We build rack servers and need a 1U hot-swap power supply: a slide-in module that turns mains into 12 V.
Two modules sit side by side and share the load, so that one can fail or be changed while the server runs.

1. Output: 12 V, 1,200 W from 200 to 240 V mains and 1,000 W from 100 to 127 V, plus 5 V, 4 A standby. Mains current at most 12 A. Ride through a 10 ms mains gap.
2. Bay: 76.6 mm wide and 40.6 mm high inside. The module's face is flush with the bay's mouth.
3. Socket: takes a 1.6 mm card edge, 51 mm wide, 19 contact pairs at 2.54 mm, underside 5 mm above the bay floor, end 346 mm behind the face. The socket is 56 mm wide and 12 mm high; its mouth is at 335 mm.
4. Retention: the bay's left wall, 1 mm steel, has a slot 7 mm high, centred 32.6 mm above the floor, from 11.5 to 22 mm behind the face. The module locks there by itself and is freed by one thumb with at most 20 N.
5. Removal: by hand, without tools, with a 100 N pull and 18 mm of finger room. At rest nothing stands more than 20 mm ahead of the face, except the cord and what holds it.
6. Mains cord: IEC 60320 C13 plug, cord 7 to 10 mm thick. A 50 N tug must not unplug it.
7. Cooling: the module moves its own air, in at the socket end and out at the face. Inlet air 0 to 50 °C. A 12 mm test finger must not reach moving parts.
8. Safety: IEC 62368-1, with earthed outer metal.
9. Mass: at most 1.5 kg.
10. Volume 100,000 a year; factory cost aim 70 euros.

The maker assembles electronics and has its own tool room. Its regular suppliers cover moulding, die casting, machining, stamping, extrusion, plating, painting, circuit boards, wound parts and cable sets.

The designer's answer:

**From 100 V to 100 A**

At 12 V, 1,200 W is 100 A. At 100 V mains, 1,000 W plus 20 W of standby and an estimated 100 W of loss draws 11.2 A if the current follows the voltage. A plain rectifier with a power factor near 0.65 would draw about 17 A, over the 12 A limit. So a boost stage shapes the current and charges a 400 V bus. A resonant half bridge then feeds a 16:1 transformer: 400 / 2 / 16 = 12.5 V, close to what is needed.

Two 470 µF capacitors carry the mains gap. Falling from 400 to about 330 V they give 24 J, or 19 ms at 1,250 W. One would give under 10 ms. ORing MOSFETs, among the small board parts that the model leaves out, keep a failed module from loading its partner.

**A 40 mm fan in a 40 mm case**

Removing 100 W with a 15 K rise takes about 5.5 l/s. A 40 mm fan rated at 28 CFM moves 13 l/s in free air; I expect about 9 through the full case.

At the rear, the socket takes the lowest 12 mm, so a 40 mm fan can't stand there. It goes in front beside the mains inlet: 40 mm of fan and 31 mm of inlet flange share the 76 mm face. Two fans would need 80 mm. A 35 mm fan would fit between floor and lid, but has only 77% of the face area.

The 40 mm fan with 0.8 mm sheet above and below would be 41.6 mm high, too much for the bay. So the floor and the cover are cut away there, and a 0.15 mm stainless plate closes the top. The highest point is 40.15 mm. The openings of the guard's mesh are at most 6.6 mm across their narrow side. The test finger's tapered tip enters them by less than 6 mm, and the blades start 10 mm behind the face.

**Mains in front, 12 V at the rear**

One board runs from y = 38 to the card edge at 346, so power flows straight from inlet to socket. The bridge, boost MOSFET and boost diode share an extruded aluminium sink, the half-bridge MOSFETs another. Both have fins along the airflow.

The sinks count as live. Their screw heads hang 1.8 mm above the steel floor and their tops stand 1.6 mm below the cover, less than the 2.5 mm I want to earthed metal. A folded 0.4 mm polycarbonate liner and a flat one under the cover close both gaps.

The 100 A could run in the board, but a 2 oz layer 70 mm wide has only 4.9 mm² of copper. Upright copper bars are better: the centre-tap bar is 22 x 1.5 mm, so 111 A rms / 33 mm² = 3.4 A/mm². The transformer's foils are soldered directly to it and to the two drain bars.

**A steel box that closes with two screws**

The case is 0.8 mm galvanised steel. It earths well and needs no finish after pressing, which serves the cost aim better than stainless or painted sheet. The sheet parts weigh about 490 g; in 1.2 mm they would add some 245 g and bring the module to 1.55 kg, over the limit.

The base is a U that carries everything. A lid screwed all round would need many nuts and much assembly time. Instead the cover drops on and slides 2.5 mm forward. Three interlocks along each seam and a hook at each rear corner engage, and two countersunk screws at the front hold it.

**Out by hand, but not by accident**

A fixed bow would need 18 mm of finger room, 3 mm for the inlet's flange and 2 mm for itself: 23 mm, over the 20 allowed. So the handle folds down and swings up. It is a U of S355 strip, 9.5 x 2 mm. With 100 N at the middle of a 71.4 mm span, the bar sees 1,785 N·mm / 6.33 mm³ = 282 MPa against a yield of 355. At 1.5 mm it would see about 500. The cord crosses the bar's path, so it must be unplugged before the handle can rise.

A pivoted catch would need a lever, a pin and a spring. One leaf of hardened stainless strip does all three jobs. It is riveted inside the left wall, its ramp stands 2.3 mm out of a window, and its tongue runs through the front panel to a thumb tab. Pushing the tab about 6 mm toward the fan draws the catch in.

For the cord, a toothed nylon strap snaps into the panel. A clamp with a pawl slides along it up to the plug, and its ring closes round the cord. A wire bail would suit one plug length only; the strap has 36 teeth at 2 mm.

**Processes at 100,000 a year**

- Base, cover and handle: progressive dies. The case's inner bend radii equal the sheet thickness. Threads come from clinched nuts and standoffs.
- Front panel: blanked, then formed and pierced. Fan plate: blanked, joggled and painted.
- Latch leaf: blanked and formed soft, then hardened, because its 1.1 mm bends are too tight for hard strip.
- Tab, strap and clamp: injection moulded in flame-retardant plastic; tab and clamp have draft.
- Sinks: sawn from extrusion, drilled and tapped.
- Bars: blanked and tinned. Liners and thermal pads: cut on steel-rule dies.
- Handle rivets: cold headed. Fan, inlet, wound parts, semiconductors and the other fasteners: bought.

**Order of assembly**

1. Solder the board, with its power devices already screwed to the sinks.
2. Clinch the hardware into the base, rivet on the front panel, then the latch leaf, and press on its tab.
3. Fit inlet, lamp, fan and fan plate; rivet on the handle; fasten the earth lead.
4. Lay in the liner, screw down the board and push on the mains leads.
5. Lower the cover, slide it forward and screw it down. Add labels, strap and clamp.

**Check against the brief**

- Output power and standby: to be tested. The voltage loop needs care, as the resonant tank can ring with the output capacitors. Load sharing: not shown; ORing doesn't balance two modules, so a sharing control must be designed.
- Mains current: 11.2 A estimated; to be tested.
- Mains gap: 19 ms estimated, about 15 with capacitors 20% low; to be tested.
- Bay: met as drawn, 76 x 40.15 mm in 76.6 x 40.6; tolerances must fit in the 0.45 mm left. Only the catch stands out further, as intended.
- Socket: met, 51 x 1.6 mm edge with room for 19 pairs, 5 mm up and ending at 346 mm, with a 58 mm notch in the floor.
- Self-locking: met by size, 2.3 mm of catch against 1 mm of wall and 0.6 mm of play; the pull that the shut catch withstands is to be tested. Thumb force: about 18 N estimated from the leaf's bending and preload, too near 20 N; a slimmer leaf must be worked out, then tested.
- Pull: met, 282 MPa at most in the bar. Finger room: met, 21 mm to the inlet's flange.
- Standing ahead at rest: met, 16.7 mm at the thumb tab.
- Cord: C14 inlet fitted. IEC 60320 rates it at 10 A, so the 11.2 A at 100 V relies on this inlet's 15 A rating and needs a cord to match; the buyer has yet to be asked. The ring is loose on the cord and holds the plug by its body; the 50 N tug is to be tested. The strap must bend about 4 mm to reach the cord's axis.
- 50 °C air: to be tested, and the weakest point. At 100 V the boost sink takes 36 W; at an estimated 1.2 K/W that is 43 K above air already warmed by about 10 K, so 103 °C. The junctions run hotter and must be worked out; if they pass their limit, the sink needs more fin area.
- Airflow direction: met, from rear grille to face.
- Test finger: met, it stops short of the blades.
- Safety standard: to be tested. The outer metal is earthed; the fan plate relies on its spring contact under the cover.
- Mass: not shown yet, 1.31 kg as modelled, with 190 g left for the boards' small parts, which must be added up.
- Cost: not costed; to be summed before release. The cost aim is served by unpainted coil, two cover screws and a one-piece latch.

One more trade-off: if the centre-tap bar's four rear legs take all its current, they see 6.2 A/mm². They are short and soldered into wide copper, but their temperature must be measured.

design.py (build123d, millimetres) builds the pieces and their assembly, and ends with product, the parts list, where each made piece names the folder of its shop programs. Its other words: bodies: what moves as one, the first standing still; joins: how the copies of a body hold; joints: a tree, each at 0 in the pose drawn; after: joints that move first; holds_by: the pair that keeps a setting, or hand, or load; stops: copies that meet at the end of a range; cables: drawn only; order: each copy with the way it comes from, and how far; show: about six seconds of the product at work; comes_out: pulls right out; part_of: the larger machine; limbs: a latch, tab or flap that bends as part of its piece; yearly: how many are made in a year; spec: the ratings, loads, sizes and flows of such a product; tools: tool points with their payload. Part 1 of 2:

FILE: design.py
"""1U hot-swap server power module, 1200 W. The face with the handle is y = 0; the card edge is at the rear."""
import math

from build123d import *


# Case
W, H, L = 76, 40, 336
T, R = 0.8, 0.8  # sheet, inner bend radius
GAP, RELIEF = 0.1, 1
SIDE, INSIDE = W / 2 - T / 2, W / 2 - T  # middle and inner face of a wall
LOW, STEP_Y, STEP_RUN = 38, 69, 2.5  # the cover steps down behind the front end
SEAM = 29  # the cover's flanges stand on the walls
NOSE_Y, NOSE_H = 346, 19.5  # the walls run on beside the card edge
HOOK_H, HOOK_PLAY, SLIDE = 4.5, 0.4, 2.5  # the cover slides forward, and its rear grille hooks under a lip of each wall
GUIDES, GUIDE_W = (104, 186, 268), 15  # places where the long seams interlock
GUIDE_TAB, GUIDE_REACH, JOGGLE, JOGGLE_ROOT = 6, 6, 1.4, 2.6  # at each, a tab of the wall lies behind the cover and a hook of the cover behind the wall
SOCKET_W, SOCKET_Y = 58, 333  # notch in the floor for the server's socket
SLOTS, SLOT_PITCH, SLOT_W, SLOT_REACH = 14, 5, 3.4, 6
GRILLE_Z, GRILLE_RAIL, GRILLE_LIP = 13, 26, 5  # lower edge, cross rail and stiffening lip of the rear grille
WALL_SCREW = (-33, 50)
FACE_SCREW = (-11, 4.5)
DIMPLE_D, DIMPLE_H, DIMPLE_HOLE, LUG_W, LUG_REACH = 5.2, 0.8, 3.5, 9.6, 4.8
LUG_Z = H - T - DIMPLE_H  # top of the lugs that the cover screws go into
M3, M3_CLEAR, M4, M4_CLEAR = 3, 3.2, 4, 4.3
CSK_DEPTH = 0.55  # of the countersinks in the sheet
RIVET_D, RIVET_HOLE = 3, 3.1
PANEL_RIVETS = [(5.4, 6), (5.4, 32.5)]  # (y, z)
PANEL_FLANGE = 10  # inside the walls

# Front panel
FAN_X, FAN_S, FAN_T, FAN_P = 15.7, 40, 28, 32  # standard seat of a 40 mm fan
FAN_BORE, FAN_HUB, FAN_HOLE, FAN_STRUT, FAN_BLADES = 38, 24, 3.5, 2.5, 5
FAN_SCREW_D, FAN_SCREW_HOLE = 4, 4.5
FAN_SCREWS = [(FAN_X + i * FAN_P / 2, H / 2 + k * FAN_P / 2) for i in (-1, 1) for k in (-1, 1)]  # (x, z)
PLATE_X, PLATE_Y, PLATE_T = -5.2, 30, 0.15
PLATE_TUCK, PLATE_PRESS = 8, 0.2  # the plate's bare rear end springs up against the cover's underside
GUARD_S, GUARD_CORNER, GUARD_PITCH, GUARD_BAR, GUARD_D, GUARD_H = 35, 26.8, 7.8, 1.2, 33, 1.2
INLET, INLET_CUT, INLET_DEPTH = (-19, 15), (27.5, 20), 24  # IEC 60320 C14
INLET_PINS = [(-7, -2), (7, -2), (0, 2)]  # live, neutral, earth
LAMP, LAMP_Y, LAMP_LEADS = (-17.5, 31), 5, (8, 4)
ANCHOR, CLIP_HOLE = (-11, 31.5), 4.5

# Handle
PIVOT_Y, PIVOT_Z, EAR_R = -8.7, 19, 6.5
HANDLE_T, HANDLE_B, HANDLE_R, HANDLE_DROP, HORN = 2, 9.5, 1.6, 17.5, 6.6
WASHER_T, SHOULDER_D, EAR_HOLE = 0.5, 4, 4.2  # a wave washer, squeezed to this under each arm, keeps the handle where it is put
WAVE_D, WAVE_T, WAVE_H = 9, 0.12, WASHER_T + 0.04  # it is 0.75 high when free, and stands just into the arm
STOP_Y, STOP_Z, HANDLE_SWING = (-3.6, -1), 13.9, (-3, 93)  # a lug of each ear meets the arm when it is folded, and its horn when it is raised
ARM_X = INSIDE - WASHER_T  # outer face of an arm

# Latch
LEAF_T, LEAF_R, LEAF_END, LEAF_EDGES, LEAF_TAPER = 0.7, 1.1, 45, (24.5, 36.7), (20.5, 26.5)  # inside the left wall
LEAF_X, LEAF_Z, LEAF_RIVET_Y, PEG_Y = -INSIDE + LEAF_T / 2, 33.3, 40.3, 32
PEG_HOLE, PEG_H = 2.4, 0.9  # the front hole is a collar that guides the leaf, so that it springs from the rear rivet
LEAF_ROOT = LEAF_RIVET_Y - 2.2
CATCH_Y, CATCH_L, CATCH_Z, CATCH_B, CATCH_X = 12.1, 7.2, 32.6, 5.6, -40
TONGUE_X, TONGUE_B, TONGUE_Z = -30.3, 6.6, 38.4
CRANK_Y = -3.9
TAB_X, TAB_Y, TAB_Z, TAB_B, TAB_L, TAB_T = -29.9, -5.4, 35.2, 9.4, 11.3, 5.4
TANG_B, TANG_L, TANG_FIT, BARB_H = 5, 5, 0.08, 0.24  # the tongue's end in the tab
LATCH_SWING, LEAF_SET = 7, 1.5  # degrees of travel, and of preload toward the wall
# The end of the notch in the panel stops the tongue.
LATCH_STOP_X = LEAF_X + (TONGUE_X + TONGUE_B / 2 - LEAF_X) / math.cos(math.radians(LATCH_SWING)) + LEAF_ROOT * math.tan(math.radians(LATCH_SWING))

# Cord retainer
STRAP_L, STRAP_B, STRAP_T, STRAP_ROLL = 93, 5.2, 1.5, 50
TOOTH_PITCH, TOOTH_H, TOOTH_B, TEETH_Y, TEETH = 2, 0.7, 3.4, -13.5, 36  # under the strap
ARROW_L, ARROW_T, STEM_B, WING_ROOT = 9.5, 3, 1.3, 8  # the strap's foot behind the panel
CLAMP_Y, SLIDER_L, SADDLE_L, RING_L = -34.5, 10.5, 14.5, 12
RING_AT, BAND_R, NECK_X = (1.8, -14), (7.1, 8), (-4.8, 8.8)
GUIDE_R, JAW_R, JAW_END, JAW_ROOT = (5.5, 6.7), (9.6, 10.8), -6, 64  # the band's end runs between a guide and a hooked jaw; radii and degrees
RATCHET, RATCHET_R, HOOK_R, UNDERCUT = (7, -12, -31), 9.2, 8.35, 2  # degrees of the band's teeth, and the tips of teeth and hook
PAWL_X, PAWL_TIP = (-5.9, STRAP_B / 2), 10  # the pawl stands out beside the strap, where a finger presses it away
PAWL_T, PAWL_ROOT, PAWL_TOOTH, PAWL_SWING, PAWL_ROOM, TUNNEL_H = 1.3, -4.3, 5, 7, 3.8, 1.7
DRAFT = 0.6

# Labels: middle and size
LABEL_T = 0.1
RATING_LABEL, CODE_LABEL, ROUND_LABEL = ((0, 176), (61, 117)), ((17.5, 98), (26, 31)), ((-22.7, 109), 13)

# Inside
BOARD_Z, BOARD_T, BOARD_W, BOARD_Y = 5, 1.6, 70, (38, 334)
DECK = BOARD_Z + BOARD_T
FINGERS, FINGER_PITCH, EDGE_W = 19, 2.54, 51
MOUNT_X, MOUNT_HOLE = 30.5, 3.5  # the two by the card edge have close holes and locate the board
MOUNTS = [(side * MOUNT_X, y) for side, rows in ((-1, (42, 160, 276, 328)), (1, (42, 95, 187.5, 328))) for y in rows]
EARTH, EARTH_BOSS = (-27, 31), 8  # the earth stud's head lies in a boss of the floor
LOCK_WASHER_T, RING_LUG_T, RING_LUG_L = 0.5, 1.6, 14
RING_LUG_Z = DIMPLE_H + T + LOCK_WASHER_T
CLINCH_HOLE, CLINCH_D = 4.2, 4.28
LINER_T, LINER_W, LINER_H, LINER_Y, LINER_WALL_Y = 0.4, 72, 36.6, (36, 333.5), 58
TOP_LINER = (0, 199), (LINER_W, 258)
LOOM_X, LOOM_Z, LOOM_GATE, LOOM_TOP = (INSIDE + LINER_W / 2) / 2, 10, (280, 300), 35.4  # the fan's and lamp's leads run between wall and liner, and come in behind the barrier
SINK_X, SINK_SPINE, SINK_W, SINK_H, SINK_FOOT, SINK_LIFT, FOOT_X = 12, 4.5, 22, 29, 6, 3, 12
FIN_T, FIN_PITCH, FINS, PAD_T = 1, 4.1, 6, 0.3
SINK_BASE, TAP_Z = SINK_H - FINS * FIN_PITCH, SINK_H - 1.5 * FIN_PITCH - FIN_T / 2
BRIDGE_Y, BOOST_Y, DIODE_Y, HIGH_Y, LOW_Y = 128.5, 154, 172.5, 202, 220
PFC_SINK = dict(ends=(112, 182), taps=(BRIDGE_Y, BOOST_Y, DIODE_Y), feet=(118, 176))
LLC_SINK = dict(ends=(193, 229), taps=(HIGH_Y, LOW_Y), feet=(199, 223))
DEVICE_T, DEVICE_X = 5, SINK_X - PAD_T - 2.7  # x: the row of leads
OUT_X, FOIL_T, FOIL_LAP = -9.5, 1.2, 8  # middle of the output stage; the transformer's foil ends are lapped on three of its bars
BAR_T, BAR_LEG, BAR_SLOT, BAR_Y, BAR_PITCH, BAR_END = 1.5, 3, (1.8, 4.2), 274, 5.4, 2.2
BARS = {  # offsets from the middle, height, and the pitches at which legs stand
    "Bus bar": ((0,), 22, (0, 4, 5, 6, 7)),
    "Drain bus bar": ((-4.5, 4.5), 22, (0, 1, 2, 3)),
    "Return bus bar": ((-15, 15), 16, (1, 2, 3, 6, 9, 10)),
}
FOILS = BARS["Bus bar"][0] + BARS["Drain bus bar"][0]
LEAD_L, LEAD_PLAY = 3, 0.3
PIN_PITCH, PIN_D, PIN_Y, PIN_Z, CARD_H = 2.54, 0.7, 4, BOARD_T + 1.3, 26
PRIMARY_CARD = dict(at=(-8.5, 187), facing=1, length=60, pins=14)
SECONDARY_CARD = dict(at=(32, 296), facing=-1, length=56, pins=18)
FAN_PLUG, LAMP_PLUG, PLUG_PITCH = (13, 18), (1.5, 18), 2  # on the secondary card, mouths upward
BLADE, SLEEVE_H = (6.3, 0.8), 19  # DIN 46244 tab, and the top of its receptacle
# Large parts of the board: places, lead diameter, leads in the order of their numbers
TO247 = [(0, 5.45), (0, 0), (0, -5.45)]
PARTS = {
    "Mains tab": ([(-17, 43), (-17, 53)], 1.2, [(-2.54, 0), (2.54, 0)]),
    "Filter choke": ([(4, 75), (4, 103)], 1.4, [(7.5, -6), (7.5, 6), (-7.5, -6), (-7.5, 6)]),
    "Bridge rectifier": ([(DEVICE_X, BRIDGE_Y)], 1.1, [(0, 12.5), (0, 2.5), (0, -5), (0, -12.5)]),
    "Boost MOSFET": ([(DEVICE_X, BOOST_Y)], 1.2, TO247),
    "Power MOSFET": ([(DEVICE_X, HIGH_Y), (DEVICE_X, LOW_Y)], 1.2, TO247),
    "Boost diode": ([(DEVICE_X, DIODE_Y)], 1.2, TO247),
    "PFC choke": ([(-18, 141)], 1.4, [(14, 0), (10, 10)]),
    "Bulk capacitor": ([(-22.5, 167.5), (-22.5, 113)], 1.2, [(5, 0), (-5, 0)]),
    "Gate transformer": ([(0.8, 205.5)], 0.6, [(x, y) for x in (-3.5, 3.5) for y in (-5, -1, 4.5)]),
    "Resonant inductor": ([(-4.5, 231.5)], 1.2, [(4, -7), (4, 7)]),
    "Main transformer": ([(OUT_X, 257)], 2, [(8.5, -12), (-8.5, -12), *[(x, 11.5) for x in FOILS]]),
    "Standby transformer": ([(25, 258)], 0.8, [(7.5, -7.6), (2, -7.6), (-4.5, -7.6), (-8, -7.6), (4, 7.6), (-4, 7.6)]),
}
CORES = {"Gate transformer": (10, 12, 11), "Resonant inductor": (16, 20, 20), "Main transformer": (32, 29, 28), "Standby transformer": (20, 19, 16)}

UP = (Align.CENTER, Align.CENTER, Align.MIN)
FRONT = Plane.XZ  # sketches in x and z; its normal points out of the face


def bent(*points, t=T, r=R):
    """Section of bent sheet along a middle line."""
    line = [Vector(p) for p in points]
    ways = [(b - a).normalized() for a, b in zip(line, line[1:])]
    turns = list(zip(ways[:1] + ways, ways + ways[-1:]))
    mitres = [Vector(0, 0, 1).cross(u + v) * (t / 2 / (1 + u.dot(v))) for u, v in turns]
    with BuildSketch() as section:
        Polygon(*[p - m for p, m in zip(line, mitres)], *[p + m for p, m in zip(line, mitres)][::-1], align=None)
        for p, m, (u, v) in list(zip(line, mitres, turns))[1:-1]:
            inward = m * math.copysign(1, u.cross(v).Z)
            fillet(section.vertices().sort_by_distance(p + inward)[0], r)
            fillet(section.vertices().sort_by_distance(p - inward)[0], r + t)
    return section.sketch


def span(u, v, mode=Mode.ADD):
    """Rectangle between two values of each coordinate."""
    with Locations((sum(u) / 2, sum(v) / 2)):
        Rectangle(abs(u[1] - u[0]), abs(v[1] - v[0]), mode=mode)


def block(x, y, z, mode=Mode.ADD):
    with Locations((sum(x) / 2, sum(y) / 2, sum(z) / 2)):
        Box(abs(x[1] - x[0]), abs(y[1] - y[0]), abs(z[1] - z[0]), mode=mode)


def about(middle, width):
    return middle - width / 2, middle + width / 2


def polar(r, angle):
    return r * math.cos(math.radians(angle)), r * math.sin(math.radians(angle))


def sector(radii, start, end):
    """Part of a ring, anticlockwise between two angles."""
    with BuildSketch() as piece:
        with BuildLine():
            for r in radii:
                CenterArc((0, 0), r, start, end - start)
            for angle in (start, end):
                Line(*[polar(r, angle) for r in radii])
        make_face()
    return piece.sketch


def turned(*profile):
    """Solid of revolution about z from (radius, z) points."""
    with BuildPart() as solid:
        with BuildSketch(Plane.XZ):
            Polygon(*profile, align=None)
        revolve()
    return solid.part


def on_wall(side, y, z):
    """Place on the outside of a wall, z pointing outward."""
    return Location((side * W / 2, y, z), (0, side * 90, 0))


def on_face(x, z, y=0):
    return Location((x, y, z), (90, 0, 0))


def countersink(hole):
    return turned((0, 0), (hole / 2 + CSK_DEPTH, 0), (hole / 2, -CSK_DEPTH), (hole / 2, -T), (0, -T))


def joggle(side, way):
    """Section of a tab that crosses the seam upward (way 1) or downward (-1) and lies behind the other sheet."""
    outer, inner = side * SIDE, side * (SIDE - T - GAP)
    return bent((outer, SEAM - way * (JOGGLE_ROOT + 1)), (outer, SEAM - way * JOGGLE), (inner, SEAM - way * GAP), (inner, SEAM + way * GUIDE_REACH))


def make_base():
    lug_y, lip, notch = WALL_SCREW[1], NOSE_H + HOOK_H + 2 * GAP, L - T - HOOK_PLAY
    tabs = [(y - GUIDE_W / 2, y - GUIDE_W / 2 + GUIDE_TAB) for y in GUIDES]
    with BuildPart() as base:
        with BuildSketch(FRONT.offset(-NOSE_Y)):
            add(bent((-SIDE, H), (-SIDE, T / 2), (SIDE, T / 2), (SIDE, H)))
        extrude(amount=NOSE_Y - PIVOT_Y + EAR_R)
        with BuildSketch(Plane.YZ) as wall:
            Polygon((0, 0), (NOSE_Y, 0), (NOSE_Y, NOSE_H), (notch, NOSE_H), (notch, lip), (L + HOOK_PLAY, lip),
                    (L + 1.5, lip + 0.5), (L + 1.5, SEAM), (STEP_Y, SEAM), (STEP_Y, H), (0, H), align=None)
            fillet(wall.vertices().filter_by_position(Axis.Y, 1, H), 0.4)
            span((PIVOT_Y, 0), about(PIVOT_Z, 2 * EAR_R))
            with Locations((PIVOT_Y, PIVOT_Z)):
                Circle(EAR_R)
            fillet(wall.vertices().filter_by_position(Axis.X, 0, 0).filter_by_position(Axis.Y, PIVOT_Z, H - 1), 1.5)
            span((STOP_Y[0] - RELIEF, 0), (0, STOP_Z + R + GAP), Mode.SUBTRACT)
            for front, rear in tabs:
                span((front - RELIEF, rear + RELIEF), (SEAM - JOGGLE_ROOT, H), Mode.SUBTRACT)
        extrude(amount=W, both=True, mode=Mode.INTERSECT)
        for side in (-1, 1):
            for _, rear in tabs:
                with BuildSketch(FRONT.offset(-rear)):
                    add(joggle(side, 1))
                extrude(amount=GUIDE_TAB)
            with BuildSketch(FRONT.offset(-STOP_Y[1])):
                add(bent((side * SIDE, STOP_Z + 2), (side * SIDE, STOP_Z - T / 2), (side * (ARM_X - HANDLE_T), STOP_Z - T / 2)))
            extrude(amount=STOP_Y[1] - STOP_Y[0])
        # lug for the cover screw, and seats of the clinched parts
        block((-W / 2, -INSIDE), about(lug_y, LUG_W + 2 * RELIEF), (LUG_Z - 2.4, H), Mode.SUBTRACT)
        with BuildSketch(FRONT.offset(-lug_y)):
            add(bent((-SIDE, LUG_Z - 3), (-SIDE, LUG_Z - T / 2), (WALL_SCREW[0] + LUG_REACH, LUG_Z - T / 2)))
        extrude(amount=LUG_W / 2, both=True)
        with Locations(*MOUNTS, (*WALL_SCREW, LUG_Z - T)):
            Cylinder(CLINCH_HOLE / 2, T, align=UP, mode=Mode.SUBTRACT)
        for z, mode in ((T, Mode.ADD), (0, Mode.SUBTRACT)):
            with Locations((*EARTH, z)):
                Cone(EARTH_BOSS / 2 + DIMPLE_H, EARTH_BOSS / 2, DIMPLE_H, align=UP, mode=mode)
        with Locations(EARTH):
            Hole(M4 / 2, 2 * T)
        # openings for the catch, and in the floor for the fan and the socket
        block((FAN_X - FAN_S / 2 - 0.3, W / 2), (0, T + FAN_T + 0.3), (0, R + 2 * T), Mode.SUBTRACT)
        block(about(0, SOCKET_W), (SOCKET_Y, NOSE_Y), (0, T), Mode.SUBTRACT)
        block((-W / 2, -INSIDE), (CATCH_Y - 0.8, CATCH_Y + CATCH_L + 0.4), about(CATCH_Z, CATCH_B + 0.8), Mode.SUBTRACT)
        with Locations(leaf_peg * Pos(0, 0, -T - PEG_H)):
            Cylinder((PEG_HOLE + T) / 2, PEG_H, align=UP)
            Cylinder(PEG_HOLE / 2, PEG_H + T, align=UP, mode=Mode.SUBTRACT)
        with Locations(*panel_rivets, leaf_rivet):
            add(countersink(RIVET_HOLE), mode=Mode.SUBTRACT)
        with Locations(*pivots):
            add(countersink(EAR_HOLE), mode=Mode.SUBTRACT)
    return base.part


def make_cover():
    edge, rear, back, lip = INSIDE - GAP, INSIDE - R - RELIEF, L - T - R - RELIEF, GRILLE_Z + T / 2
    with BuildPart() as cover:
        with BuildSketch(Plane.YZ):
            add(bent((0, H - T / 2), (STEP_Y - 1 - STEP_RUN, H - T / 2), (STEP_Y - 1, LOW - T / 2), (L - T / 2, LOW - T / 2), (L - T / 2, lip), (L - GRILLE_LIP, lip)))
        extrude(amount=edge, both=True)
        with BuildSketch() as plan:
            Polygon((-edge, 0), (PLATE_X - GAP, 0), (PLATE_X - GAP, PLATE_Y + GAP), (edge, PLATE_Y + GAP), (edge, STEP_Y - 0.3), (rear, STEP_Y - 0.3),
                    (rear, L), (-rear, L), (-rear, STEP_Y - 0.3), (-edge, STEP_Y - 0.3), align=None)
            fillet(plan.vertices().group_by(Axis.Y)[0].sort_by(Axis.X)[0], 2)
            fillet(plan.vertices().filter_by_position(Axis.Y, 0, PLATE_Y + 1).filter_by_position(Axis.X, PLATE_X - 1, W), 0.5)
        extrude(amount=H, mode=Mode.INTERSECT)
        with BuildSketch(FRONT.offset(-back)):
            add(bent((-SIDE, SEAM), (-SIDE, LOW - T / 2), (SIDE, LOW - T / 2), (SIDE, SEAM)))
        extrude(amount=back - STEP_Y - 0.7)
        for y in GUIDES:  # each hook's nose slides under the joggle of the wall's tab
            heel, nose = y + GUIDE_W / 2, y - GUIDE_W / 2 + GUIDE_TAB - SLIDE + 2 * HOOK_PLAY
            block(about(0, W), (heel - GUIDE_TAB - RELIEF, heel + RELIEF), (SEAM, SEAM + JOGGLE_ROOT), Mode.SUBTRACT)
            for side in (-1, 1):
                with BuildSketch(FRONT.offset(-heel)):
                    add(joggle(side, -1))
                extrude(amount=GUIDE_TAB)
                block(about(side * (SIDE - T - GAP), T), (nose, heel), (SEAM - GUIDE_REACH, SEAM - JOGGLE - 2 * GAP))
        block(about(0, W), (L - T, L), (NOSE_H + 0.5, NOSE_H + HOOK_H))  # hooks of the grille
        with BuildSketch(FRONT.offset(-L)):
            for k in range(SLOTS):
                x = about((k - (SLOTS - 1) / 2) * SLOT_PITCH, SLOT_W)
                span(x, (GRILLE_RAIL + 0.8, LOW))
                if 0 < k < SLOTS - 1:  # solid posts carry the hooks
                    span(x, (GRILLE_Z + 3.2, GRILLE_RAIL - 0.8))
        extrude(amount=SLOT_REACH - SLOT_W / 2, mode=Mode.SUBTRACT)
        with Locations((0, L - SLOT_REACH + SLOT_W / 2, LOW - T)), GridLocations(SLOT_PITCH, 0, SLOTS, 1):
            Cylinder(SLOT_W / 2, T, align=UP, mode=Mode.SUBTRACT)
        for x, y in (WALL_SCREW, FACE_SCREW):
            for z, mode in ((H - T, Mode.ADD), (H, Mode.SUBTRACT)):
                with Locations((x, y, z - DIMPLE_H)):
                    Cone(DIMPLE_D / 2, DIMPLE_D / 2 + DIMPLE_H, DIMPLE_H, align=UP, mode=mode)
            with Locations((x, y, LUG_Z)):
                Cylinder(DIMPLE_HOLE / 2, T, align=UP, mode=Mode.SUBTRACT)
    return cover.part


def guard_cells():
    """Openings of the fan guard: a square mesh whose corner knots are tied to the screws."""
    knot = 1.5 * GUARD_PITCH
    with BuildSketch() as cells:
        Rectangle(GUARD_S, GUARD_S)
        Rectangle(GUARD_CORNER * math.sqrt(2), GUARD_CORNER * math.sqrt(2), rotation=45, mode=Mode.INTERSECT)
        with PolarLocations(0, 4):
            span(about(GUARD_PITCH / 2, GUARD_BAR), about(0, GUARD_S), Mode.SUBTRACT)
            span(about(knot, GUARD_BAR), about(0, 2 * knot), Mode.SUBTRACT)
        with PolarLocations(knot * math.sqrt(2) + 2, 4, 45):
            Rectangle(5, 1.6, mode=Mode.SUBTRACT)
        fillet(cells.vertices(), 0.4)
    return cells.sketch

def make_front_panel():
    flange, fan_edge, lug_x = INSIDE - T / 2, FAN_X - FAN_S / 2 - 0.2, FACE_SCREW[0]
    with BuildPart() as panel:
        with BuildSketch():
            add(bent((-flange, PANEL_FLANGE), (-flange, T / 2), (flange, T / 2), (flange, PANEL_FLANGE)))
        extrude(amount=H)
        with BuildSketch(FRONT):
            Polygon((-W / 2, T + R + GAP), (-INSIDE + 3, T + R + GAP), (-INSIDE + 3, T + GAP), (fan_edge, T + GAP), (fan_edge, GAP), (W / 2, GAP), (W / 2, H - GAP),
                    (PLATE_X + GAP, H - GAP), (PLATE_X + GAP, H - T - GAP), (-W / 2, H - T - GAP), align=None)
            span((TONGUE_X - TONGUE_B / 2 - 0.8, LATCH_STOP_X), (TONGUE_Z - LEAF_T, H), Mode.SUBTRACT)
            span(about(lug_x, LUG_W + 2 * RELIEF), (LUG_Z - 2.4, H), Mode.SUBTRACT)
            with Locations(INLET):
                RectangleRounded(*INLET_CUT, 1.5, mode=Mode.SUBTRACT)
            with Locations(LAMP, ANCHOR):
                Circle(CLIP_HOLE / 2, mode=Mode.SUBTRACT)
        extrude(amount=-PANEL_FLANGE, mode=Mode.INTERSECT)
        with BuildSketch(Plane.YZ.offset(lug_x)):
            add(bent((T / 2, LUG_Z - 3), (T / 2, LUG_Z - T / 2), (FACE_SCREW[1] + LUG_REACH, LUG_Z - T / 2)))
        extrude(amount=LUG_W / 2, both=True)
        with Locations((*FACE_SCREW, LUG_Z - T)):
            Cylinder(CLINCH_HOLE / 2, T, align=UP, mode=Mode.SUBTRACT)
        for y, mode in ((0, Mode.ADD), (T, Mode.SUBTRACT)):
            with Locations(on_face(FAN_X, H / 2, y)):
                Cone(GUARD_D / 2 + GUARD_H, GUARD_D / 2, GUARD_H, align=UP, mode=mode)
        with BuildSketch(Plane(on_face(FAN_X, H / 2))):
            add(guard_cells())
        extrude(amount=2 * GUARD_H, both=True, mode=Mode.SUBTRACT)
        with Locations(*[on_face(x, z) for x, z in FAN_SCREWS]):
            add(countersink(FAN_SCREW_HOLE), mode=Mode.SUBTRACT)
        with Locations(*panel_rivets):
            Cylinder(RIVET_HOLE / 2, 5 * T, mode=Mode.SUBTRACT)
    return panel.part


def make_fan_plate():
    """It lies on the fan; behind that it ramps down under the cover."""
    top, under, knee = PLATE_T / 2, -T - PLATE_T / 2, T + FAN_T + 3 * GAP
    with BuildPart() as plate:
        with BuildSketch(Plane.YZ):
            add(bent((T, top), (knee, top), (PLATE_Y, under - 3 * GAP), (PLATE_Y + PLATE_TUCK, under + PLATE_PRESS), t=PLATE_T, r=2 * PLATE_T))
        extrude(amount=W, both=True)
        with BuildSketch() as plan:
            span((PLATE_X, INSIDE - GAP), (T, PLATE_Y + PLATE_TUCK - GAP))
            span((PLATE_X, W / 2), (T, knee - 5 * GAP))
            fillet(plan.vertices().group_by(Axis.Y)[0] + plan.vertices().group_by(Axis.Y)[-1], 0.6)
        extrude(amount=2 * T, both=True, mode=Mode.INTERSECT)
    return plate.part


def make_handle():
    """About its pivot axis, hanging down."""
    arm, bar, half = ARM_X - HANDLE_T / 2, HANDLE_T / 2 - HANDLE_DROP, HANDLE_B / 2
    with BuildPart() as handle:
        with BuildSketch(FRONT):
            add(bent((-arm, HORN), (-arm, bar), (arm, bar), (arm, HORN), t=HANDLE_T, r=HANDLE_R))
        extrude(amount=half, both=True)
        with BuildSketch(Plane.YZ) as side_view:
            Polygon((-half, -HANDLE_DROP), (half, -HANDLE_DROP), (half, HORN), (half - 2.5, HORN), (-half, half - 0.8), align=None)
            fillet(side_view.vertices().sort_by(Axis.Y)[2], 3)
            fillet(side_view.vertices().group_by(Axis.Y)[-1], 0.5)
        extrude(amount=W, both=True, mode=Mode.INTERSECT)
        for side in (-1, 1):
            with Locations(Location((side * (ARM_X - HANDLE_T), 0, 0), (0, -side * 90, 0))):
                CounterSinkHole(RIVET_HOLE / 2, RIVET_HOLE / 2 + CSK_DEPTH, HANDLE_T, 90)
    return handle.part


def pivot_profile(flared):
    shoulder, end, tail, bore = -T - WASHER_T, -T - WASHER_T - HANDLE_T, RIVET_D / 2, 0.8
    head = EAR_HOLE / 2 + CSK_DEPTH
    tip = [(tail, end + CSK_DEPTH + 0.05), (RIVET_HOLE / 2 + CSK_DEPTH, end), (bore + 0.5, end), (bore, end + 0.5)] if flared else [(tail, end - 0.2), (bore, end - 0.2)]
    return [(0, -0.4), (0.8, -0.4), (1.3, 0), (head, 0), (SHOULDER_D / 2, SHOULDER_D / 2 - head), (SHOULDER_D / 2, shoulder), (tail, shoulder), *tip, (bore, end + 1), (0, end + 1)]


def make_pivot_rivet(flared=True):
    """Countersunk shoulder rivet; its hollow tail is flared into the handle."""
    return turned(*pivot_profile(flared))


def tang():
    half = TANG_B / 2
    with BuildSketch() as barbed:
        Polygon((0, 0), (0, -TANG_L), (half - 0.6, -TANG_L), (half, 0.6 - TANG_L), (half, -3.6), (half + BARB_H, -2.2), (half, -2.2), (half, 0), align=None)
        mirror(about=Plane.YZ)
    return barbed.sketch


def make_latch_leaf():
    (narrow, wide), (low, high), lane = LEAF_TAPER, LEAF_EDGES, about(CATCH_Z, CATCH_B)
    knee, (left, right) = -INSIDE + LEAF_T + LEAF_R + 0.5, about(TONGUE_X, TONGUE_B)
    with BuildPart() as leaf:
        with BuildSketch(Plane.YZ.offset(-INSIDE)) as web:
            Polygon((narrow, lane[0]), (wide, low), (LEAF_END, low), (LEAF_END, high), (narrow, high), align=None)
            fillet(web.vertices().group_by(Axis.X)[-1], 1.5)
            with Locations((LEAF_RIVET_Y, LEAF_Z)):
                Circle(RIVET_HOLE / 2, mode=Mode.SUBTRACT)
            with Locations((PEG_Y, LEAF_Z)):
                SlotCenterToCenter(1, PEG_HOLE + T + 3 * GAP, mode=Mode.SUBTRACT)
        extrude(amount=LEAF_T)
        with BuildSketch(Plane.XY.offset(lane[0])):  # the catch is a ramp whose sheared end holds like a barb
            add(bent((LEAF_X, narrow), (LEAF_X, CATCH_Y + CATCH_L), (CATCH_X, CATCH_Y), t=LEAF_T, r=LEAF_R))
        extrude(amount=CATCH_B)
        with BuildSketch(FRONT.offset(-wide)):  # flange that runs forward as the tongue
            add(bent((LEAF_X, high), (LEAF_X, TONGUE_Z), (knee, TONGUE_Z), t=LEAF_T, r=LEAF_R))
        extrude(amount=wide - narrow)
        with BuildSketch(Plane.XY.offset(TONGUE_Z)):
            Polygon((knee, narrow), (left, narrow - 2), (left, 0), (right, 0), (right, narrow), (left + 1, wide), (knee, wide), align=None)
        extrude(amount=LEAF_T / 2, both=True)
        with BuildSketch(Plane.YZ.offset(TONGUE_X)):
            add(bent((0, TONGUE_Z), (CRANK_Y, TONGUE_Z), (CRANK_Y, TAB_Z), (TAB_Y, TAB_Z), t=LEAF_T, r=LEAF_R))
        extrude(amount=TONGUE_B / 2, both=True)
        extrude(Pos(TAB_X, TAB_Y, TAB_Z) * tang(), LEAF_T / 2, both=True)
    return leaf.part


def make_thumb_tab():
    """About the middle of its open end."""
    half, knee, tip = TAB_B / 2, Vector(-TAB_B / 2, -4.8), Vector(1.6, -TAB_L)
    with BuildPart() as tab:
        with BuildSketch(FRONT):
            RectangleRounded(TAB_B, TAB_T, 0.7)
        extrude(amount=TAB_L, taper=1)
        with BuildSketch() as plan:
            Polygon((-half, 0), knee, tip, (half, -TAB_L), (half, 0), align=None)
            fillet(plan.vertices().group_by(Axis.Y)[0], 1.6)
            with Locations(*[knee + (tip - knee) * k + Vector(0.15, 0.15) for k in (0.22, 0.44, 0.66)]):
                Circle(0.55)  # grip ribs
        extrude(amount=TAB_T, both=True, mode=Mode.INTERSECT)
        with BuildSketch():
            Polygon((-1.4, 0), (-1.35, -TANG_L - 0.4), (0.5, -8.6), (1.3, -8.6), (1.4, 0), align=None)
        extrude(amount=0.8, both=True, mode=Mode.SUBTRACT)
        block(about(0, TANG_B), (-TANG_L - 0.2, 0), about(0, LEAF_T - TANG_FIT), Mode.SUBTRACT)  # a plain pocket, into whose sides the barbs bite
    return tab.part


def make_strap():
    """About its hole in the panel: a collar outside, an arrowhead inside. The tails of its wings press in the hole."""
    tail, barb, stem = CLIP_HOLE / 2 + 0.15, CLIP_HOLE / 2 + 0.55, STEM_B / 2
    with BuildPart() as strap:
        add(turned((0, 0), (tail, 0), (tail, T + GAP), (barb, T + GAP), (barb, 1.4), (1.7, ARROW_L - 0.8), (1, ARROW_L), (0, ARROW_L)), rotation=(-90, 0, 0))
        block(about(0, 2 * barb), (0, ARROW_L), about(0, ARROW_T), Mode.INTERSECT)
        with BuildSketch():
            Polygon((stem, 0), (barb, 0), (barb, 0.4), (stem + 0.85, 0.4), (stem + 0.4, WING_ROOT), (stem, WING_ROOT), align=None)
            mirror(about=Plane.YZ)
        extrude(amount=ARROW_T, both=True, mode=Mode.SUBTRACT)
        add(turned((0, -2.2), (3, -2), (3.4, -1.5), (3.4, 0), (0, 0)), rotation=(-90, 0, 0))
        with BuildSketch() as plan:
            Polygon((-STRAP_B / 2, -1), (-STRAP_B / 2, 7 - STRAP_L), (-1.5, -STRAP_L), (1.5, -STRAP_L), (STRAP_B / 2, 7 - STRAP_L), (STRAP_B / 2, -1), align=None)
            fillet(plan.vertices().group_by(Axis.Y)[0], 1.4)
        extrude(amount=STRAP_T / 2, both=True)
        with BuildSketch(Plane.YZ):
            with Locations(*[(TEETH_Y - k * TOOTH_PITCH, -STRAP_T / 2) for k in range(TEETH)]):
                Polygon((-0.05, 0), (TOOTH_PITCH - 0.35, 0), (0.4, TOOTH_H), (-0.05, TOOTH_H), align=None)
        extrude(amount=TOOTH_B / 2, both=True, mode=Mode.SUBTRACT)
    return strap.part


def tunnel():
    """The strap's way through the clamp, narrowest at the pawl's tooth."""
    with BuildPart() as way:
        with BuildSketch(Plane.XY.offset(PAWL_TOOTH)):
            Rectangle(STRAP_B + 0.4, TUNNEL_H)
        extrude(amount=SADDLE_L, both=True, taper=-DRAFT)
    return way.part


def pawl_room():
    """The gaps round the pawl, and the room that it bends into."""
    with BuildPart() as room:
        with BuildSketch(Plane.XY.offset(PAWL_ROOT)):
            span((PAWL_X[0] - 0.5, PAWL_X[1] + 0.5), (-PAWL_ROOM, 0))
        extrude(amount=SADDLE_L, taper=-DRAFT)
    return room.part


def cord_ring():
    """A band whose toothed end is held against the jaw's hook by the guide inside it."""
    outer, first, top, (left, right) = BAND_R[1], RATCHET[0], -RING_AT[1] - 2.5, [x - RING_AT[0] for x in NECK_X]
    with BuildSketch() as ring:
        span((left, right), (BAND_R[0], top))  # neck
        add(sector((BAND_R[0], JAW_R[0]), JAW_END, JAW_ROOT), mode=Mode.SUBTRACT)
        add(sector((GUIDE_R[0], outer), JAW_ROOT, JAW_ROOT + 20))
        add(sector(GUIDE_R, RATCHET[-1], JAW_ROOT))
        add(sector(JAW_R, JAW_END, JAW_ROOT))
        Polygon(polar(JAW_R[0], JAW_END), polar(JAW_R[0] + 0.4, JAW_END), polar(JAW_R[0] + 0.4, first - 3 * UNDERCUT), polar(HOOK_R, first - UNDERCUT),
                polar(HOOK_R, first - 2.5 * UNDERCUT), align=None)
        add(sector(BAND_R, JAW_ROOT, 360 + first + 13))
        for angle in RATCHET:
            Polygon(polar(outer - 0.3, angle + 1), polar(RATCHET_R, angle - UNDERCUT), polar(RATCHET_R, angle + 1), polar(outer - 0.3, angle + 12), align=None)
        add(sector((BAND_R[0], JAW_R[0]), RATCHET[-1] - 28, RATCHET[-1] - 19))  # thumb lug
    return ring.sketch


def make_cord_clamp():
    """A slider with a pawl, a saddle, and a split ring for the cord; z runs outward along the strap."""
    floor, left = -TUNNEL_H / 2, NECK_X[0] - RING_AT[0]
    with BuildPart() as clamp:
        extrude(Pos(*RING_AT) * cord_ring(), RING_L / 2, taper=DRAFT)
        with BuildSketch(Pos(*RING_AT)):  # gusset at the band's root
            Polygon((left, BAND_R[1]), (left, BAND_R[1] / 2), (left / 2, BAND_R[0] - 0.5), (0, BAND_R[1]), align=None)
        extrude(amount=RING_L / 2, taper=DRAFT)
        with BuildSketch() as body:  # slider
            Polygon((-7.5, -PAWL_ROOM - 1.1), (5, -PAWL_ROOM - 1.1), (5, -2.6), (3.6, 3), (-7.5, 3), align=None)
            fillet(body.vertices().group_by(Axis.Y)[-1], 0.6)
        extrude(amount=SLIDER_L / 2, taper=DRAFT)
        with BuildSketch() as coring:
            span((-6.2, -4.2), (-0.6, 1.6))
            span((4.4, 7.4), (-4.3, -3.2))
            span((-3.6, -1), (-6.4, -5))
            fillet(coring.vertices(), 0.5)
        extrude(amount=RING_L / 2, taper=-DRAFT, mode=Mode.SUBTRACT)
        with BuildSketch() as saddle:
            span((-9.8, 9), (-3.1, -1.5))
            fillet(saddle.vertices(), 0.4)
        extrude(amount=SADDLE_L / 2, taper=DRAFT)
        mirror(about=Plane.XY)
        add(pawl_room(), mode=Mode.SUBTRACT)
        with BuildSketch(Plane.XY.offset(PAWL_ROOT)):  # pawl
            span(PAWL_X, (floor - PAWL_T - GAP, floor + 3 * GAP))
        extrude(amount=PAWL_TIP - PAWL_ROOT, taper=DRAFT)
        add(tunnel(), mode=Mode.SUBTRACT)
        with BuildSketch(Plane.YZ):
            with Locations((floor, PAWL_TOOTH)):
                Polygon((-0.2, 0), (-0.2, -1.6), (-0.05, -1.6), (TOOTH_H, -0.3), (TOOTH_H, 0), align=None)
        extrude(amount=TOOTH_B / 2 - 3 * GAP, both=True)
    return clamp.part


def make_label(size, t=LABEL_T):
    with BuildPart() as label:
        with BuildSketch():
            RectangleRounded(*size, 1.5) if isinstance(size, tuple) else Circle(size / 2)
        extrude(amount=t)
    return label.part


def make_liner():
    side, floor = (LINER_W - LINER_T) / 2, T + LINER_T / 2
    with BuildPart() as liner:
        with BuildSketch(FRONT.offset(-LINER_Y[1])):
            add(bent((-side, LINER_H), (-side, floor), (side, floor), (side, LINER_H), t=LINER_T, r=LINER_T))
        extrude(amount=LINER_Y[1] - LINER_Y[0])
        block((-W, 0), (0, LINER_WALL_Y), (LEAF_EDGES[0] - 1, H), Mode.SUBTRACT)  # room for the latch
        block((0, W), LOOM_GATE, (LOOM_TOP - 3, H), Mode.SUBTRACT)
        with Locations(*MOUNTS):
            Cylinder(CLINCH_HOLE / 2 + 0.3, BOARD_Z, align=UP, mode=Mode.SUBTRACT)
    return liner.part


def sink_section():
    with BuildSketch() as section:
        span((0, SINK_SPINE), (SINK_LIFT, SINK_H))
        span((0, SINK_W), (SINK_LIFT, SINK_BASE))
        span(about(FOOT_X, SINK_FOOT), (0, SINK_LIFT))
        for k in range(FINS):
            span((0, SINK_W), about(SINK_H - FIN_T / 2 - k * FIN_PITCH, FIN_T))
        fillet(section.vertices(), 0.4)
    return section.sketch


def make_sink(ends, taps, feet):
    with BuildPart() as sink:
        with BuildSketch(FRONT.offset(-ends[1])):
            add(sink_section())
        extrude(amount=ends[1] - ends[0])
        with Locations(*[Location((0, y, TAP_Z), (0, -90, 0)) for y in taps]):
            Hole(M3 / 2, SINK_SPINE + 1)
        with Locations(*[(FOOT_X, y, 0) for y in feet]):
            Hole(M3 / 2, SINK_BASE + 1)
    return sink.part


def make_pad(ends, taps, feet):
    """Insulating pad between a sink and its devices."""
    with BuildPart() as pad:
        with BuildSketch(Plane.YZ):
            with Locations((sum(ends) / 2, (SINK_LIFT + SINK_H) / 2 - 1)):
                RectangleRounded(ends[1] - ends[0], SINK_H - SINK_LIFT + 2, 1)
            with Locations(*[(y, TAP_Z) for y in taps]):
                Circle(M3_CLEAR / 2, mode=Mode.SUBTRACT)
        extrude(amount=-PAD_T)
    return pad.part


def bar_legs(name):
    return [(0, BAR_Y + k * BAR_PITCH) for k in BARS[name][2]]


def bar_places(name):
    return [(OUT_X + offset, 0) for offset in BARS[name][0]]


def make_bus_bar(name):
    legs = bar_legs(name)
    with BuildPart() as bar:
        with BuildSketch(Plane.YZ) as blank:
            span((legs[0][1] - BAR_END, legs[-1][1] + BAR_END), (0, BARS[name][1]))
            for _, y in legs:
                span(about(y, BAR_LEG), (-LEAD_L, 0))
            fillet(blank.vertices().group_by(Axis.Y)[-1], 2)
            fillet(blank.vertices().group_by(Axis.Y)[0], 0.75)
        extrude(amount=BAR_T / 2, both=True)
    return bar.part


def card_pins(card):
    """Places of a card's header pins along its lower edge."""
    return [(k - (card["pins"] - 1) / 2) * PIN_PITCH for k in range(card["pins"])]


def card_seats(card):
    """Places of the same pins on the main board."""
    (x, y), way = card["at"], card["facing"]
    return [(x + way * PIN_Z, y + way * along) for along in card_pins(card)]


def board_outline():
    with BuildSketch() as outline:
        span(about(0, BOARD_W), BOARD_Y)
        span(about(0, EDGE_W), (BOARD_Y[1], NOSE_Y))
        fillet(outline.vertices(), 1)
    return outline.sketch


def make_main_board():
    with BuildPart() as board:
        with BuildSketch():
            add(board_outline())
            for places, d, leads in PARTS.values():
                with Locations(*places), Locations(*leads):
                    Circle((d + LEAD_PLAY) / 2, mode=Mode.SUBTRACT)
            for name in BARS:
                with Locations(*bar_places(name)), Locations(*bar_legs(name)):
                    SlotOverall(BAR_SLOT[1], BAR_SLOT[0], rotation=90, mode=Mode.SUBTRACT)
            for d, places in ((M3_CLEAR, close_mounts + sink_feet), (MOUNT_HOLE, set(MOUNTS) - set(close_mounts)), (PIN_D + LEAD_PLAY, card_seats(PRIMARY_CARD) + card_seats(SECONDARY_CARD))):
                with Locations(*places):
                    Circle(d / 2, mode=Mode.SUBTRACT)
        extrude(amount=BOARD_T)
    return board.part


def card_outline(card):
    with BuildSketch() as outline:
        RectangleRounded(card["length"], CARD_H, 1, align=(Align.CENTER, Align.MIN))
    return outline.sketch


def make_card(card):
    with BuildPart() as board:
        with BuildSketch():
            add(card_outline(card))
            with Locations(*[(x, PIN_Y) for x in card_pins(card)]):
                Circle((PIN_D + LEAD_PLAY) / 2, mode=Mode.SUBTRACT)
        extrude(amount=BOARD_T)
    return board.part


# Bought parts
def make_header(card):
    with BuildPart() as header:
        block(about(0, card["pins"] * PIN_PITCH), (0, PIN_PITCH), (BOARD_T, BOARD_T + PIN_PITCH))
        for x in card_pins(card):
            block(about(x, 0.64), (-LEAD_L, PIN_Y), about(PIN_Z, 0.64))
            block(about(x, 0.64), about(PIN_Y, 0.64), (-1, PIN_Z + 0.32))
    return header.part


def add_leads(name, top):
    _, d, leads = PARTS[name]
    with Locations(*[(x, y, -LEAD_L) for x, y in leads]):
        Cylinder(d / 2, LEAD_L + top, align=UP)


def make_device(name, width=15.9):
    """Upright power semiconductor (TO-247, GBJ) with its back toward +x."""
    back = SINK_X - PAD_T - DEVICE_X
    with BuildPart() as device:
        block((back - DEVICE_T, back), about(0, width), (TAP_Z - 14.8, TAP_Z + 6.2))
        with Locations(Location((0, 0, TAP_Z), (0, 90, 0))):
            Hole(1.8)
        add_leads(name, TAP_Z - 14)
    return device.part


def make_filter_choke():
    with BuildPart() as choke:
        block(about(0, 20), about(0, 15), (0, 2))
        with Locations(on_face(0, 13.5)):
            Cylinder(12, 13)
            Cylinder(4, 13, mode=Mode.SUBTRACT)
        add_leads("Filter choke", 1)
    return choke.part


def make_pfc_choke():
    with BuildPart() as choke:
        Cylinder(16.5, 26, align=UP)
        Hole(5)
        fillet(choke.edges().group_by(Axis.Z)[-1], 4)
        add_leads("PFC choke", 1)
    return choke.part


def make_bulk_capacitor(d=25, length=50):
    """Lying, with its leads bent down."""
    with BuildPart() as can:
        with BuildSketch(FRONT.offset(-2)):
            with Locations((0, d / 2)):
                Circle(d / 2)
        extrude(amount=-length)
        fillet(can.edges().filter_by(GeomType.CIRCLE), 1)
        add_leads("Bulk capacitor", d / 2)
        for x, _ in PARTS["Bulk capacitor"][2]:
            block(about(x, 1.4), (-0.7, 3), about(d / 2, 1.4))
    return can.part

def make_wound_part(name, foils=()):
    """A ferrite core round a wound bobbin on a pin base."""
    width, length, height = CORES[name]
    with BuildPart() as part:
        block(about(0, width), about(0, length), (0, 2))
        block(about(0, width), about(0, 0.6 * length), (2, height))
        with Locations((0, 0, 2)):
            Cylinder(0.48 * min(width, length), 0.85 * height - 2, align=UP)
        add_leads(name, 1)
        for x in foils:
            block((x + BAR_T / 2, x + BAR_T / 2 + FOIL_T), (0, length / 2 + FOIL_LAP), (2, BARS["Bus bar"][1]))
    return part.part


def make_mains_tab():
    with BuildPart() as tab:
        block(about(0, BLADE[0]), about(0, BLADE[1]), (0, 10))
        add_leads("Mains tab", 1)
    return tab.part


def make_receptacle():
    """In its insulating sleeve, as it sits on the tab."""
    with BuildPart() as receptacle:
        block(about(0, 9), about(0, 4.4), (2, 12))
        with Locations((0, 0, 12)):
            Cylinder(2.2, SLEEVE_H - 12, align=UP)
        block(about(0, BLADE[0] - 0.04), about(0, BLADE[1] - 0.04), (2, 10.5), Mode.SUBTRACT)
    return receptacle.part


def make_fan_frame():
    """The outlet face, with the struts, is z = 0; the air comes from -z."""
    with BuildPart() as frame:
        with BuildSketch():
            RectangleRounded(FAN_S, FAN_S, 2.5)
        extrude(amount=-FAN_T)
        chamfer(frame.edges().group_by(Axis.Z)[-1], 0.3)
        Hole(FAN_BORE / 2)
        with GridLocations(FAN_P, FAN_P, 2, 2):
            Hole(FAN_HOLE / 2)
        with BuildSketch():
            Circle(FAN_HUB / 2)
            with PolarLocations((FAN_HUB + FAN_BORE) / 4, 4, 45):
                Rectangle((FAN_BORE - FAN_HUB) / 2 + 1, 1.6)
        extrude(amount=-FAN_STRUT)
    return frame.part


def make_fan_rotor():
    front, back, tip = -FAN_STRUT - 0.4, 1 - FAN_T, FAN_BORE / 2 - 0.5
    with BuildPart() as blade:
        for r, lean in ((FAN_HUB / 2 - 1, 62), (tip + 1, 48)):
            with BuildSketch(Plane.YZ.offset(r)):
                with Locations((0, (front + back) / 2 - 2)):
                    Rectangle(17, 0.9, rotation=lean)
        loft()
        Cylinder(tip, 2 * FAN_T, mode=Mode.INTERSECT)
    with BuildPart() as rotor:
        with Locations((0, 0, back)):
            Cylinder(FAN_HUB / 2, front - back, align=UP)
        fillet(rotor.edges().group_by(Axis.Z)[0], 2)
        with PolarLocations(0, FAN_BLADES):
            add(blade.part)
    return rotor.part


def make_inlet():
    """IEC 60320 C14, snap-in; the flange seats on z = 0 and the earth pin is toward +y."""
    floor, behind, half = -14, -16, INLET_CUT[0] / 2
    with BuildPart() as inlet:
        with BuildSketch():
            RectangleRounded(31, 24, 2)
        extrude(amount=3)
        with BuildSketch():
            RectangleRounded(INLET_CUT[0] - 0.4, INLET_CUT[1] - 0.4, 2.3)
        extrude(amount=behind)
        with BuildSketch(Plane.XY.offset(floor)) as recess:
            Rectangle(24.4, 16.4)
            chamfer(recess.vertices().group_by(Axis.Y)[-1], 5)
        extrude(amount=3 - floor, mode=Mode.SUBTRACT)
        for (x, y), length in zip(INLET_PINS, (12, 12, 15)):
            block(about(x, 2), about(y, 4), (floor, floor + length))
            block(about(x, 0.8), about(y, 6.3), (-INLET_DEPTH, behind))
        with BuildSketch(Plane.XZ):
            Polygon((half - 0.5, -T - 7), (half + 0.7, -T - GAP), (half - 0.5, -T - GAP), align=None)
            mirror(about=Plane.YZ)
        extrude(amount=4, both=True)
    return inlet.part


def make_lamp_holder():
    neck = CLIP_HOLE / 2
    return turned((1.5, 0.7), (2.2, 1), (2.9, 0.7), (2.9, 0), (neck - 0.03, 0), (neck - 0.03, -T - 0.05), (neck + 0.35, -T - 0.05), (neck - 0.2, -3.5), (1.5, -3.5))


def make_lamp():
    with BuildPart() as lamp:
        Cylinder(1.5, 6.2, align=UP)
        fillet(lamp.edges().group_by(Axis.Z)[-1], 1.4)
        Cylinder(1.9, 1, align=UP)
        for k, length in enumerate(LAMP_LEADS):
            block(about((k - 0.5) * PIN_PITCH, 0.5), about(0, 0.5), (-length, 0))
    return lamp.part


def make_screw(d, length, rim):
    """Cross-recessed screw; rim is its head, from the shank up to the top."""
    top = rim[-1][1]
    with BuildPart() as screw:
        add(turned((0, -length), (d / 2 - 0.3, -length), (d / 2, 0.3 - length), *rim, (0, top)))
        with BuildSketch(Plane.XY.offset(top)):
            Rectangle(3, 0.8)
            Rectangle(0.8, 3)
        extrude(amount=-1.2, taper=12, mode=Mode.SUBTRACT)
    return screw.part


def make_pan_screw(length):
    return make_screw(M3, length, [(1.5, 0), (2.8, 0), (2.8, 1.1), (2.4, 1.9), (1.6, 2.4)])


def make_tubular_rivet(grip):
    tube, head, bore = RIVET_D / 2, RIVET_HOLE / 2 + CSK_DEPTH, 1.2
    return turned((bore + 0.3, 0), (head, 0), (tube, tube - head), (tube, -grip), (2.1, -grip), (1.9, -grip - 0.35), (bore, -grip - 0.35), (bore, -0.3))


def make_ring(bore, outer, height):
    return turned((bore / 2, 0), (outer / 2, 0), (outer / 2, height), (bore / 2, height))


def make_wave_washer():
    """A ring with three waves."""
    wave = (WAVE_H - WAVE_T) / 2
    rims = [Edge.make_spline([(*polar(d / 2, a), wave * (1 + math.cos(math.radians(3 * a)))) for a in range(0, 360, 10)], periodic=True) for d in (M4_CLEAR, WAVE_D)]
    with BuildPart() as washer:
        extrude(Face.make_surface_from_curves(*rims), WAVE_T, dir=(0, 0, 1))
    return washer.part


def make_clinch_nut():
    return turned((M3 / 2, -1.5), (3.15, -1.5), (3.15, 0), (CLINCH_D / 2, 0), (CLINCH_D / 2, T), (M3 / 2, T))


def make_earth_stud():
    return turned((0, -0.6), (2.9, -0.6), (2.9, 0), (M4 / 2 + 0.04, 0), (M4 / 2 + 0.04, T), (M4 / 2, T), (M4 / 2, 10), (0, 10))


def make_lock_nut():
    with BuildPart() as nut:
        with BuildSketch():
            RegularPolygon(3.5, 6, major_radius=False)
        extrude(amount=3.4)
        Cylinder(3.4, 5, align=UP)
        Hole(M4 / 2)
    return nut.part


def make_earth_lug():
    with BuildPart() as lug:
        with BuildSketch():
            Circle(4)
            span((0, 8), about(0, 4))
            Circle(M4_CLEAR / 2, mode=Mode.SUBTRACT)
        extrude(amount=RING_LUG_T)
        with Locations(Location((7, 0, 2.1), (0, 90, 0))):
            add(make_ring(2.6, 4.2, RING_LUG_L - 7))
    return lug.part


def on_card(card):
    return Plane((*card["at"], DECK), (0, card["facing"], 0), (card["facing"], 0, 0)).location


def on_board(name):
    return [Pos(x, y, DECK) for x, y in PARTS[name][0]]


panel_rivets = [on_wall(side, y, z) for side in (-1, 1) for y, z in PANEL_RIVETS]
leaf_rivet, leaf_peg = on_wall(-1, LEAF_RIVET_Y, LEAF_Z), on_wall(-1, PEG_Y, LEAF_Z)
pivots = [on_wall(side, PIVOT_Y, PIVOT_Z) for side in (-1, 1)]
anchor = Location((ANCHOR[0], 0, ANCHOR[1]), (0, -STRAP_ROLL, 0))
slider = anchor * on_face(0, 0, CLAMP_Y)
fan = on_face(FAN_X, H / 2, T)
close_mounts = [(x, y) for x, y in MOUNTS if y > BOARD_Y[1] - 10]
sink = Pos(SINK_X, 0, DECK)
sink_feet = [(SINK_X + FOOT_X, y) for y in PFC_SINK["feet"] + LLC_SINK["feet"]]
device_screws = [Location((SINK_X - PAD_T - DEVICE_T, y, DECK + TAP_Z), (0, -90, 0)) for y in PFC_SINK["taps"] + LLC_SINK["taps"]]

if __name__ == "__main__":
    pivot_rivet, mosfet, filter_choke = make_pivot_rivet(), make_device("Power MOSFET"), make_filter_choke()
    cover_screw = make_screw(M3, 4, [(1.5, 0), (2.25, 0), (2.75, 0.5), (2.75, 0.75)])
    fan_screw = make_screw(FAN_SCREW_D, 9, [(FAN_SCREW_D / 2, -T), (FAN_SCREW_HOLE / 2 + CSK_DEPTH, 0)])
    board_screw, device_screw, clinch_nut = make_pan_screw(6), make_pan_screw(10), make_clinch_nut()
    panel_rivet = make_tubular_rivet(2 * T)
    standoff, wave_washer = make_ring(M3, CLINCH_D, BOARD_Z), make_wave_washer()
    assembly = Compound(children=[
        Pos() * make_base(),  # Base-1
        Pos() * make_cover(),  # Cover-1
        Pos() * make_front_panel(),  # Front panel-1
        *[Pos(x, y, LUG_Z - T) * clinch_nut for x, y in (WALL_SCREW, FACE_SCREW)],  # Clinch nut
        Pos(0, 0, H) * make_fan_plate(),  # Fan plate-1
        Pos(0, PIVOT_Y, PIVOT_Z) * make_handle(),  # Handle-1
        *[place * pivot_rivet for place in pivots],  # Pivot rivet
        *[place * Pos(0, 0, -T - WAVE_H) * wave_washer for place in pivots],  # Wave washer
        Pos() * make_latch_leaf(),  # Latch leaf-1
        Pos(TAB_X, TAB_Y, TAB_Z) * make_thumb_tab(),  # Thumb tab-1
        anchor * make_strap(),  # Strap-1
        slider * make_cord_clamp(),  # Cord clamp-1
        Pos(*RATING_LABEL[0], LOW) * make_label(RATING_LABEL[1]),  # Rating label-1
        Pos(*CODE_LABEL[0], LOW) * make_label(CODE_LABEL[1]),  # Code label-1
        Pos(*ROUND_LABEL[0], LOW) * make_label(ROUND_LABEL[1]),  # Round label-1
        *[place * panel_rivet for place in panel_rivets],  # Panel rivet
        leaf_rivet * make_tubular_rivet(T + LEAF_T),  # Leaf rivet-1
        *[Pos(x, y, LUG_Z + T) * cover_screw for x, y in (WALL_SCREW, FACE_SCREW)],  # Cover screw
        fan * make_fan_frame(),  # Fan frame-1
        fan * make_fan_rotor(),  # Fan rotor-1
        fan * make_label(FAN_HUB - 1),  # Hub label-1
        *[on_face(x, z) * fan_screw for x, z in FAN_SCREWS],  # Fan screw
        on_face(*INLET) * Rot(Z=180) * make_inlet(),  # Inlet-1
        on_face(*LAMP) * make_lamp_holder(),  # Lamp holder-1
        on_face(*LAMP, LAMP_Y) * make_lamp(),  # Status LED-1
        *[Pos(x, y) * standoff for x, y in MOUNTS],  # Standoff
        Pos(*EARTH, DIMPLE_H) * make_earth_stud(),  # Earth stud-1
        Pos(*EARTH, DIMPLE_H + T) * make_ring(M4_CLEAR, 8, LOCK_WASHER_T),  # Toothed washer-1
        Pos(*EARTH, RING_LUG_Z) * make_earth_lug(),  # Earth lug-1
        Pos(*EARTH, RING_LUG_Z + RING_LUG_T) * make_lock_nut(),  # Earth nut-1
        Pos() * make_liner(),  # Liner-1
        Pos(*TOP_LINER[0], LOW - T - LINER_T) * make_label(TOP_LINER[1], LINER_T),  # Top liner-1
        Pos(0, 0, BOARD_Z) * make_main_board(),  # Main board-1
        *[Pos(x, y, DECK) * board_screw for x, y in MOUNTS],  # Board screw
        sink * make_sink(**PFC_SINK),  # PFC heat sink-1
        sink * make_sink(**LLC_SINK),  # LLC heat sink-1
        sink * make_pad(**PFC_SINK),  # PFC thermal pad-1
        sink * make_pad(**LLC_SINK),  # LLC thermal pad-1
        *[Location((x, y, BOARD_Z), (180, 0, 0)) * board_screw for x, y in sink_feet],  # Sink screw
        *[place * device_screw for place in device_screws],  # Device screw
        *[place * make_device("Bridge rectifier", 30) for place in on_board("Bridge rectifier")],  # Bridge rectifier
        *[place * mosfet for place in on_board("Boost MOSFET")],  # Boost MOSFET
        *[place * mosfet for place in on_board("Power MOSFET")],  # Power MOSFET
        *[place * make_device("Boost diode") for place in on_board("Boost diode")],  # Boost diode
        *[place * filter_choke for place in on_board("Filter choke")],  # Filter choke
        *[place * make_pfc_choke() for place in on_board("PFC choke")],  # PFC choke
        *[place * Rot(Z=180 * k) * make_bulk_capacitor() for k, place in enumerate(on_board("Bulk capacitor"))],  # Bulk capacitor
        *[place * make_wound_part("Gate transformer") for place in on_board("Gate transformer")],  # Gate transformer
        *[place * make_wound_part("Resonant inductor") for place in on_board("Resonant inductor")],  # Resonant inductor
